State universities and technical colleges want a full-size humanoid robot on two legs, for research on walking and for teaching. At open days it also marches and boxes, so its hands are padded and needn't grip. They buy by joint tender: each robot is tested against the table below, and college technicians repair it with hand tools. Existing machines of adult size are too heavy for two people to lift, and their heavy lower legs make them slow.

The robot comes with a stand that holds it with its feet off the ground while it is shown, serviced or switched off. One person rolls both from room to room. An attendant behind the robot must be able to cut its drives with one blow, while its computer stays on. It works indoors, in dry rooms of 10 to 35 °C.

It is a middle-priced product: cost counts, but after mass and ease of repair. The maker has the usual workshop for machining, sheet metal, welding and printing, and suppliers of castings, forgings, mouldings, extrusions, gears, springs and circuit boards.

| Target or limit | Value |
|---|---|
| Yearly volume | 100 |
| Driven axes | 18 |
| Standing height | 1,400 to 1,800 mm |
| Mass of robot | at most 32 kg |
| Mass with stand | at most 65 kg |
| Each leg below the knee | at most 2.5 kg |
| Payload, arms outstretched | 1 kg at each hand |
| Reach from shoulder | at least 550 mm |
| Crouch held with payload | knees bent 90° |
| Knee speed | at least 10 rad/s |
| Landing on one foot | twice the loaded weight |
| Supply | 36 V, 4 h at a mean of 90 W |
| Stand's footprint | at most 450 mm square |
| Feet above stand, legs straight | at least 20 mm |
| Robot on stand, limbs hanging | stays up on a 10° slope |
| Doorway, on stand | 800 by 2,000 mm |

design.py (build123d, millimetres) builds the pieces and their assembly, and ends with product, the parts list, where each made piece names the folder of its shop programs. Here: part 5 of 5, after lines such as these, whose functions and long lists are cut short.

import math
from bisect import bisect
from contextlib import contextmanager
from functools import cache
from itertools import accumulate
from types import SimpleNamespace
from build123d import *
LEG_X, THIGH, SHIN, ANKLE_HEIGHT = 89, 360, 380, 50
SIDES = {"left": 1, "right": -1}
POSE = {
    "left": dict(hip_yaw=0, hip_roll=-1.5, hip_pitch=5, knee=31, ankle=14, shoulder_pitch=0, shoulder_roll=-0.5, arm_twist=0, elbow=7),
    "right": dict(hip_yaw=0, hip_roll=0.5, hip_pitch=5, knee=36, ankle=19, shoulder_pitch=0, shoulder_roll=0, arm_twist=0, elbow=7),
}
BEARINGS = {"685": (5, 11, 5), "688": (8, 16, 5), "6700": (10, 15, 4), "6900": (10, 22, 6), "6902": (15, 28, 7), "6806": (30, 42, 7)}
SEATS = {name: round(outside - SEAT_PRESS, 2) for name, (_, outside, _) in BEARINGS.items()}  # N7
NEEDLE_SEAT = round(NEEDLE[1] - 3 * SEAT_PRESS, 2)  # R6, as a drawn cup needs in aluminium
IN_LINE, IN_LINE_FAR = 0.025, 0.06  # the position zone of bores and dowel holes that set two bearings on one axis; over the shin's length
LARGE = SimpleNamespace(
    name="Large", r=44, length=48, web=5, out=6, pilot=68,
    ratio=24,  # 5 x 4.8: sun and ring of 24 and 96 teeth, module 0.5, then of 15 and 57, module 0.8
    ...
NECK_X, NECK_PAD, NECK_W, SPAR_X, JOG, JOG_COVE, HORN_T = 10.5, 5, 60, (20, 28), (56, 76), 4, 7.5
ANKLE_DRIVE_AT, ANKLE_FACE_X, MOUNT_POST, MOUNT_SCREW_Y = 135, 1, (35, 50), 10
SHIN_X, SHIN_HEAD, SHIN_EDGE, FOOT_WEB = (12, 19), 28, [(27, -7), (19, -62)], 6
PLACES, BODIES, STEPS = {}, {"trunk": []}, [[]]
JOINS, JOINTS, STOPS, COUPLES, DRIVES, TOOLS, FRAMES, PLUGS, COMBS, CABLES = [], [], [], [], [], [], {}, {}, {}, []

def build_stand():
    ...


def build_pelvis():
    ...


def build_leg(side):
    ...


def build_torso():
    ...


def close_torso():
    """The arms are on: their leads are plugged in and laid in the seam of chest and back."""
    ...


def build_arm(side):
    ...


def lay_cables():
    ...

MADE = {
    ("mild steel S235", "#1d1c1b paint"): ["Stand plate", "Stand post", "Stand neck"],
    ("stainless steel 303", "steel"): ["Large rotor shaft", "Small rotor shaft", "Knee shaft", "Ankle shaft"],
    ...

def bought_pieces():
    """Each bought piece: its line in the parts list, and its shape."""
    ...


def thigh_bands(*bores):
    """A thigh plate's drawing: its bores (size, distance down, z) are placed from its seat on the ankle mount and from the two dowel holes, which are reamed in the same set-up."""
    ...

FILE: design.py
def shin_bands():
    """A shin plate's drawing: knee and ankle are bored in one set-up, so that both plates of a shin have them equally far apart."""
    bores = [[BEARINGS["6902"][0] / 2, 0, 2], [SEATS["6900"] / 2, -SHIN, 2]]
    return {"general": "ISO 2768-mK", "datums": [[0, -SHIN_HEAD, 0], *bores], "features": [{"at": at, "position": IN_LINE_FAR} for at in bores]}


def folder(name):
    return name.lower().replace(" ", "_")


def pose(**angles):
    return {f"{side} {key.replace('_', ' ')}": pair[k] - POSE[side][key] for key, pair in angles.items() for k, side in enumerate(SIDES)}


def step_up(lifted):
    pair = lambda up, down: (up, down) if lifted == "left" else (down, up)
    return pose(hip_yaw=pair(5, 0), hip_roll=pair(7, 2), hip_pitch=pair(68, 3), knee=pair(92, 24), ankle=pair(-8, 20),
                shoulder_pitch=pair(-28, 42), shoulder_roll=(14, 14), arm_twist=(0, 0), elbow=pair(35, 75))


def punch(fist):
    pair = lambda out, guard: (out, guard) if fist == "left" else (guard, out)
    return pose(hip_yaw=(0, 0), hip_roll=(10, 10), hip_pitch=pair(28, 12), knee=pair(50, 36), ankle=(22, 22),
                shoulder_pitch=pair(92, 35), shoulder_roll=pair(12, 16), arm_twist=pair(-60, -15), elbow=pair(5, 112))


if __name__ == "__main__":
    build_stand()
    build_pelvis()
    for side in SIDES:
        build_leg(side)
    build_torso()
    for side in SIDES:
        build_arm(side)
    close_torso()
    lay_cables()

    made = {name: {"folder": folder(name), "material": material, "finish": finish} for (material, finish), names in MADE.items() for name in names}
    bought = bought_pieces()
    shapes = {name: globals()["make_" + folder(name)]() for name in made} | {name: shape for name, (_, shape) in bought.items()}

    def copies(name):
        return [at * shapes[name] for at in PLACES[name]]

    assembly = Compound(children=[
        *copies("Stand plate"),  # Stand plate
        *copies("Stand post"),  # Stand post
        *copies("Stand neck"),  # Stand neck
        *copies("Castor fork"),  # Castor fork
        *copies("Castor wheel"),  # Castor wheel
        *copies("Pelvis"),  # Pelvis
        *copies("Small body"),  # Small body
        *copies("Small roller inner ring"),  # Small roller inner ring
        *copies("Small roller outer ring"),  # Small roller outer ring
        *copies("Small ring gear"),  # Small ring gear
        *copies("Small planet carrier"),  # Small planet carrier
        *copies("Small sun gear"),  # Small sun gear
        *copies("Small shield"),  # Small shield
        *copies("Small stator"),  # Small stator
        *copies("Small lead guide"),  # Small lead guide
        *copies("Small flange"),  # Small flange
        *copies("Small rotor"),  # Small rotor
        *copies("Small rotor shaft"),  # Small rotor shaft
        *copies("Rotor magnet"),  # Rotor magnet
        *copies("Encoder magnet"),  # Encoder magnet
        *copies("Small can"),  # Small can
        *copies("Small driver board"),  # Small driver board
        *copies("Small lid"),  # Small lid
        *copies("Small thermal pad"),  # Small thermal pad
        *copies("Lid potting"),  # Lid potting
        *copies("Yaw driver"),  # Yaw driver
        *copies("Yaw hub"),  # Yaw hub
        *copies("Yaw roller inner ring"),  # Yaw roller inner ring
        *copies("Yaw roller outer ring"),  # Yaw roller outer ring
        *copies("Yaw retainer"),  # Yaw retainer
        *copies("Hip cap"),  # Hip cap
        *copies("Leg cable clip"),  # Leg cable clip
        *copies("Left wing"),  # Left wing
        *copies("Right wing"),  # Right wing
        *copies("Yaw arm"),  # Yaw arm
        *copies("Roll mount"),  # Roll mount
        *copies("Large body"),  # Large body
        *copies("Large ring gear"),  # Large ring gear
        *copies("Large planet carrier"),  # Large planet carrier
        *copies("Large sun gear"),  # Large sun gear
        *copies("Large roller inner ring"),  # Large roller inner ring
        *copies("Large roller outer ring"),  # Large roller outer ring
        *copies("Large stator"),  # Large stator
        *copies("Large lead guide"),  # Large lead guide
        *copies("Large flange"),  # Large flange
        *copies("Large rotor"),  # Large rotor
        *copies("Large rotor shaft"),  # Large rotor shaft
        *copies("Large can"),  # Large can
        *copies("Large driver board"),  # Large driver board
        *copies("Large lid"),  # Large lid
        *copies("Large thermal pad"),  # Large thermal pad
        *copies("Cable comb"),  # Cable comb
        *copies("Large blanking plug"),  # Large blanking plug
        *copies("Small blanking plug"),  # Small blanking plug
        *copies("Socket cover"),  # Socket cover
        *copies("Fork back"),  # Fork back
        *copies("Fork cheek"),  # Fork cheek
        *copies("Outer thigh plate"),  # Outer thigh plate
        *copies("Ankle mount"),  # Ankle mount
        *copies("Ankle drum"),  # Ankle drum
        *copies("Drum ring"),  # Drum ring
        *copies("Thigh spacer"),  # Thigh spacer
        *copies("Shin plate"),  # Shin plate
        *copies("Knee pulley"),  # Knee pulley
        *copies("Shin spacer"),  # Shin spacer
        *copies("Foot"),  # Foot
        *copies("Sole"),  # Sole
        *copies("Ankle pulley"),  # Ankle pulley
        *copies("Ankle hub"),  # Ankle hub
        *copies("Knee idler"),  # Knee idler
        *copies("Shim"),  # Shim
        *copies("Shin cable clip"),  # Shin cable clip
        *copies("Ankle shaft"),  # Ankle shaft
        *copies("Joint encoder"),  # Joint encoder
        *copies("Inner thigh plate"),  # Inner thigh plate
        *copies("Knee sprocket"),  # Knee sprocket
        *copies("Needle bearing"),  # Needle bearing
        *copies("Needle race"),  # Needle race
        *copies("Thrust washer"),  # Thrust washer
        *copies("Knee shaft"),  # Knee shaft
        *copies("Knee tendon"),  # Knee tendon
        *copies("Knee rope stop"),  # Knee rope stop
        *copies("Upper ankle tendon"),  # Upper ankle tendon
        *copies("Upper ankle rope stop"),  # Upper ankle rope stop
        *copies("Lower ankle tendon"),  # Lower ankle tendon
        *copies("Lower ankle rope stop"),  # Lower ankle rope stop
        *copies("Shin shell left"),  # Shin shell left
        *copies("Shin shell right"),  # Shin shell right
        *copies("Knee guard"),  # Knee guard
        *copies("Collar front"),  # Collar front
        *copies("Collar back"),  # Collar back
        *copies("Thigh front"),  # Thigh front
        *copies("Thigh back"),  # Thigh back
        *copies("Waist collar"),  # Waist collar
        *copies("Front plate"),  # Front plate
        *copies("Brake resistor"),  # Brake resistor
        *copies("Base block"),  # Base block
        *copies("Neck block"),  # Neck block
        *copies("Neck post"),  # Neck post
        *copies("Shoulder mount"),  # Shoulder mount
        *copies("Frame spacer"),  # Frame spacer
        *copies("Rear plate"),  # Rear plate
        *copies("Waist trim"),  # Waist trim
        *copies("Computer"),  # Computer
        *copies("Inertial sensor"),  # Inertial sensor
        *copies("Fan frame"),  # Fan frame
        *copies("Fan wheel"),  # Fan wheel
        *copies("Belly"),  # Belly
        *copies("Battery"),  # Battery
        *copies("Board spacer"),  # Board spacer
        *copies("Power board"),  # Power board
        *copies("Chest"),  # Chest
        *copies("Bezel"),  # Bezel
        *copies("Light ring"),  # Light ring
        *copies("Grommet"),  # Grommet
        *copies("Back"),  # Back
        *copies("Main switch"),  # Main switch
        *copies("Stop button"),  # Stop button
        *copies("Stop button nut"),  # Stop button nut
        *copies("Charge socket"),  # Charge socket
        *copies("Socket nut"),  # Socket nut
        *copies("Network socket"),  # Network socket
        *copies("Network socket nut"),  # Network socket nut
        *copies("Line plug"),  # Line plug
        *copies("Deck"),  # Deck
        *copies("Face shell"),  # Face shell
        *copies("Visor"),  # Visor
        *copies("Skull shell"),  # Skull shell
        *copies("Shoulder base"),  # Shoulder base
        *copies("Shoulder drive plate"),  # Shoulder drive plate
        *copies("Drive cheek"),  # Drive cheek
        *copies("Twist base"),  # Twist base
        *copies("Truss block"),  # Truss block
        *copies("Arm spacer"),  # Arm spacer
        *copies("Shoulder idle plate"),  # Shoulder idle plate
        *copies("Mirrored shoulder idle plate"),  # Mirrored shoulder idle plate
        *copies("Idle cheek"),  # Idle cheek
        *copies("Truss drive plate"),  # Truss drive plate
        *copies("Truss idle plate"),  # Truss idle plate
        *copies("Mirrored truss idle plate"),  # Mirrored truss idle plate
        *copies("Forearm socket"),  # Forearm socket
        *copies("Forearm tube"),  # Forearm tube
        *copies("Hand core"),  # Hand core
        *copies("Left glove"),  # Left glove
        *copies("Shoulder wrap"),  # Shoulder wrap
        *copies("Arm wrap"),  # Arm wrap
        *copies("Right glove"),  # Right glove
        *copies("Bearing 6700 inner ring"),  # Bearing 6700 inner ring
        *copies("Bearing 6700 outer ring"),  # Bearing 6700 outer ring
        *copies("Bearing 6806 inner ring"),  # Bearing 6806 inner ring
        *copies("Bearing 6806 outer ring"),  # Bearing 6806 outer ring
        *copies("Bearing 685 inner ring"),  # Bearing 685 inner ring
        *copies("Bearing 685 outer ring"),  # Bearing 685 outer ring
        *copies("Bearing 688 inner ring"),  # Bearing 688 inner ring
        *copies("Bearing 688 outer ring"),  # Bearing 688 outer ring
        *copies("Bearing 6900 inner ring"),  # Bearing 6900 inner ring
        *copies("Bearing 6900 outer ring"),  # Bearing 6900 outer ring
        *copies("Bearing 6902 inner ring"),  # Bearing 6902 inner ring
        *copies("Bearing 6902 outer ring"),  # Bearing 6902 outer ring
        *copies("Button screw M3x12"),  # Button screw M3x12
        *copies("Button screw M3x16"),  # Button screw M3x16
        *copies("Button screw M3x8"),  # Button screw M3x8
        *copies("Button screw M4x12"),  # Button screw M4x12
        *copies("Button screw M4x16"),  # Button screw M4x16
        *copies("Button screw M4x20"),  # Button screw M4x20
        *copies("Button screw M4x30"),  # Button screw M4x30
        *copies("Button screw M4x6"),  # Button screw M4x6
        *copies("Button screw M4x8"),  # Button screw M4x8
        *copies("Button screw M5x16"),  # Button screw M5x16
        *copies("Button screw M5x20"),  # Button screw M5x20
        *copies("Button screw M6x20"),  # Button screw M6x20
        *copies("Button screw M6x30"),  # Button screw M6x30
        *copies("Cap screw M3x10"),  # Cap screw M3x10
        *copies("Cap screw M4x20"),  # Cap screw M4x20
        *copies("Cap screw M5x20"),  # Cap screw M5x20
        *copies("Cap screw M5x55"),  # Cap screw M5x55
        *copies("Cap screw M6x20"),  # Cap screw M6x20
        *copies("Countersunk screw M2.5x10"),  # Countersunk screw M2.5x10
        *copies("Countersunk screw M2.5x6"),  # Countersunk screw M2.5x6
        *copies("Countersunk screw M3x10"),  # Countersunk screw M3x10
        *copies("Countersunk screw M3x16"),  # Countersunk screw M3x16
        *copies("Countersunk screw M4x12"),  # Countersunk screw M4x12
        *copies("Countersunk screw M4x20"),  # Countersunk screw M4x20
        *copies("Countersunk screw M5x16"),  # Countersunk screw M5x16
        *copies("Countersunk screw M5x20"),  # Countersunk screw M5x20
        *copies("Countersunk screw M5x25"),  # Countersunk screw M5x25
        *copies("Countersunk screw M5x30"),  # Countersunk screw M5x30
        *copies("Dowel 3x8"),  # Dowel 3x8
        *copies("Dowel 4x12"),  # Dowel 4x12
        *copies("Dowel 6x16"),  # Dowel 6x16
        *copies("Hex screw M4x10"),  # Hex screw M4x10
        *copies("Insert M2.5"),  # Insert M2.5
        *copies("Insert M4"),  # Insert M4
        *copies("Nut M6"),  # Nut M6
        *copies("Plain washer M4"),  # Plain washer M4
        *copies("Tapping screw ST2.9x13"),  # Tapping screw ST2.9x13
        *copies("Tapping screw ST2.9x9.5"),  # Tapping screw ST2.9x9.5
        *copies("Washer M4"),  # Washer M4
        *copies("Washer M6"),  # Washer M6
    ])

    product = {
        "name": "DroidUp X02 Lite humanoid robot on its display stand",
        "yearly": 100,
        "pieces": made | {name: line for name, (line, _) in bought.items()},
        "bodies": BODIES,
        "joins": JOINS,
        "tolerances": {
            "Outer thigh plate": thigh_bands((NEEDLE_SEAT, 0, 0), (SEATS["6806"], ANKLE_DRIVE_AT, SPAR_X[0] - NECK_X + 2)),
            "Inner thigh plate": thigh_bands((LARGE.pilot, 0, LARGE.web - 1)),
            "Shin plate": shin_bands(),
        },
        "joints": JOINTS,
        "stops": STOPS,
        "couples": COUPLES,
        "drives": DRIVES,
        "tools": TOOLS,
        "balances": True,
        # Rails   36 V pack (28 to 42 V, 60 A peak) -> 40 A fuse on the power board -> two branches:
        #         motor bus, 36 V, 60 A peak, through the board's four-transistor high-side switch, which is on only while
        #         the main switch and the stop button are both closed; logic, 12 V 3 A, from its converter, by the main switch.
        #         Above 45 V a chopper puts the 0.82 ohm brake resistor across the bus, for braking energy that the pack refuses: 55 A and 2.5 kW,
        #         as much as both knees give back at their peak torque and full speed. The front plate cools it; its thermostat lies in the stop button's line.
        #         Each driver board makes its own 12 V for the gates and 3.3 V for the controller.
        # Legs    7 mm (2 x 2 mm2 and CAN), on a 25 A fuse -> hip roll -> hip pitch and knee (large boards, 40 A a phase); knee -> ankle (small board, 14 A a phase).
        #         Each drive has a soldered tail that ends in a power and a CAN plug; a large board has sockets for two more (XT30 and GH), so nothing is spliced.
        #         2.5 mm from the knee board's 1 A fuse to the knee encoder and on to the ankle encoder (36 V and CAN).
        #         5 mm (2 x 0.75 mm2 and CAN), on a 10 A fuse, from the power board to the hip yaw (small board).
        # Arms    5 mm, on a 10 A fuse -> shoulder pitch -> line plug -> shoulder roll -> line plug -> arm twist -> line plug -> elbow; the small boards have pads for a lead in and a lead out.
        #         Each CAN bus ends in 120 ohm at the computer and at the limb's last node: the ankle's encoder, or the elbow's board, whose solder bridge is closed.
        # Motors  three phase leads from each stator to the pads of its board. No brakes: stopped, the limbs go limp.
        #         The rotor's encoder is a chip on that board, which also counts 46 turns of its magnet, without power. No rotor makes more than 30 between its end stops,
        #         so every axis knows its angle at each start, and none is homed. Its zero is stored once, as the joint is built, held on a stop by hand.
        #         Knee and ankle have encoders of their own as well, behind the stretch of their tendons.
        # Torso   battery: two 5 mm wires; brake resistor: two 3 mm wires, and 2.5 mm to its thermostat;
        #         computer: 12 V, four CAN pairs, and two inputs that read the stop button's second contact and the switch's state, 7 mm;
        #         its network socket in the back, 4 mm; inertial sensor: USB from the computer, 3 mm; fan: 12 V, two 1.3 mm wires;
        #         stop button, 3 mm, main switch, 2.5 mm, and charge socket, 4 mm, to their plugs on the power board.
        # Charge  a 42 V charger outside the robot feeds the socket, through a 5 A fuse and a diode, into the pack's own protection board.
        "cables": CABLES,
        "order": STEPS[0],
        "show": [
            {"move": step_up("left"), "seconds": 1.1}, {"move": step_up("right"), "seconds": 1.1}, {"move": step_up("left"), "seconds": 1.1},
            {"move": punch("left"), "seconds": 1.1}, {"move": punch("right"), "seconds": 0.8}, {"move": dict.fromkeys(punch("left"), 0), "seconds": 1.2},
        ],
        "spec": {"grams": 28000 + 30500, "volts": 36, "watts": 90, "run_hours": 4},
    }
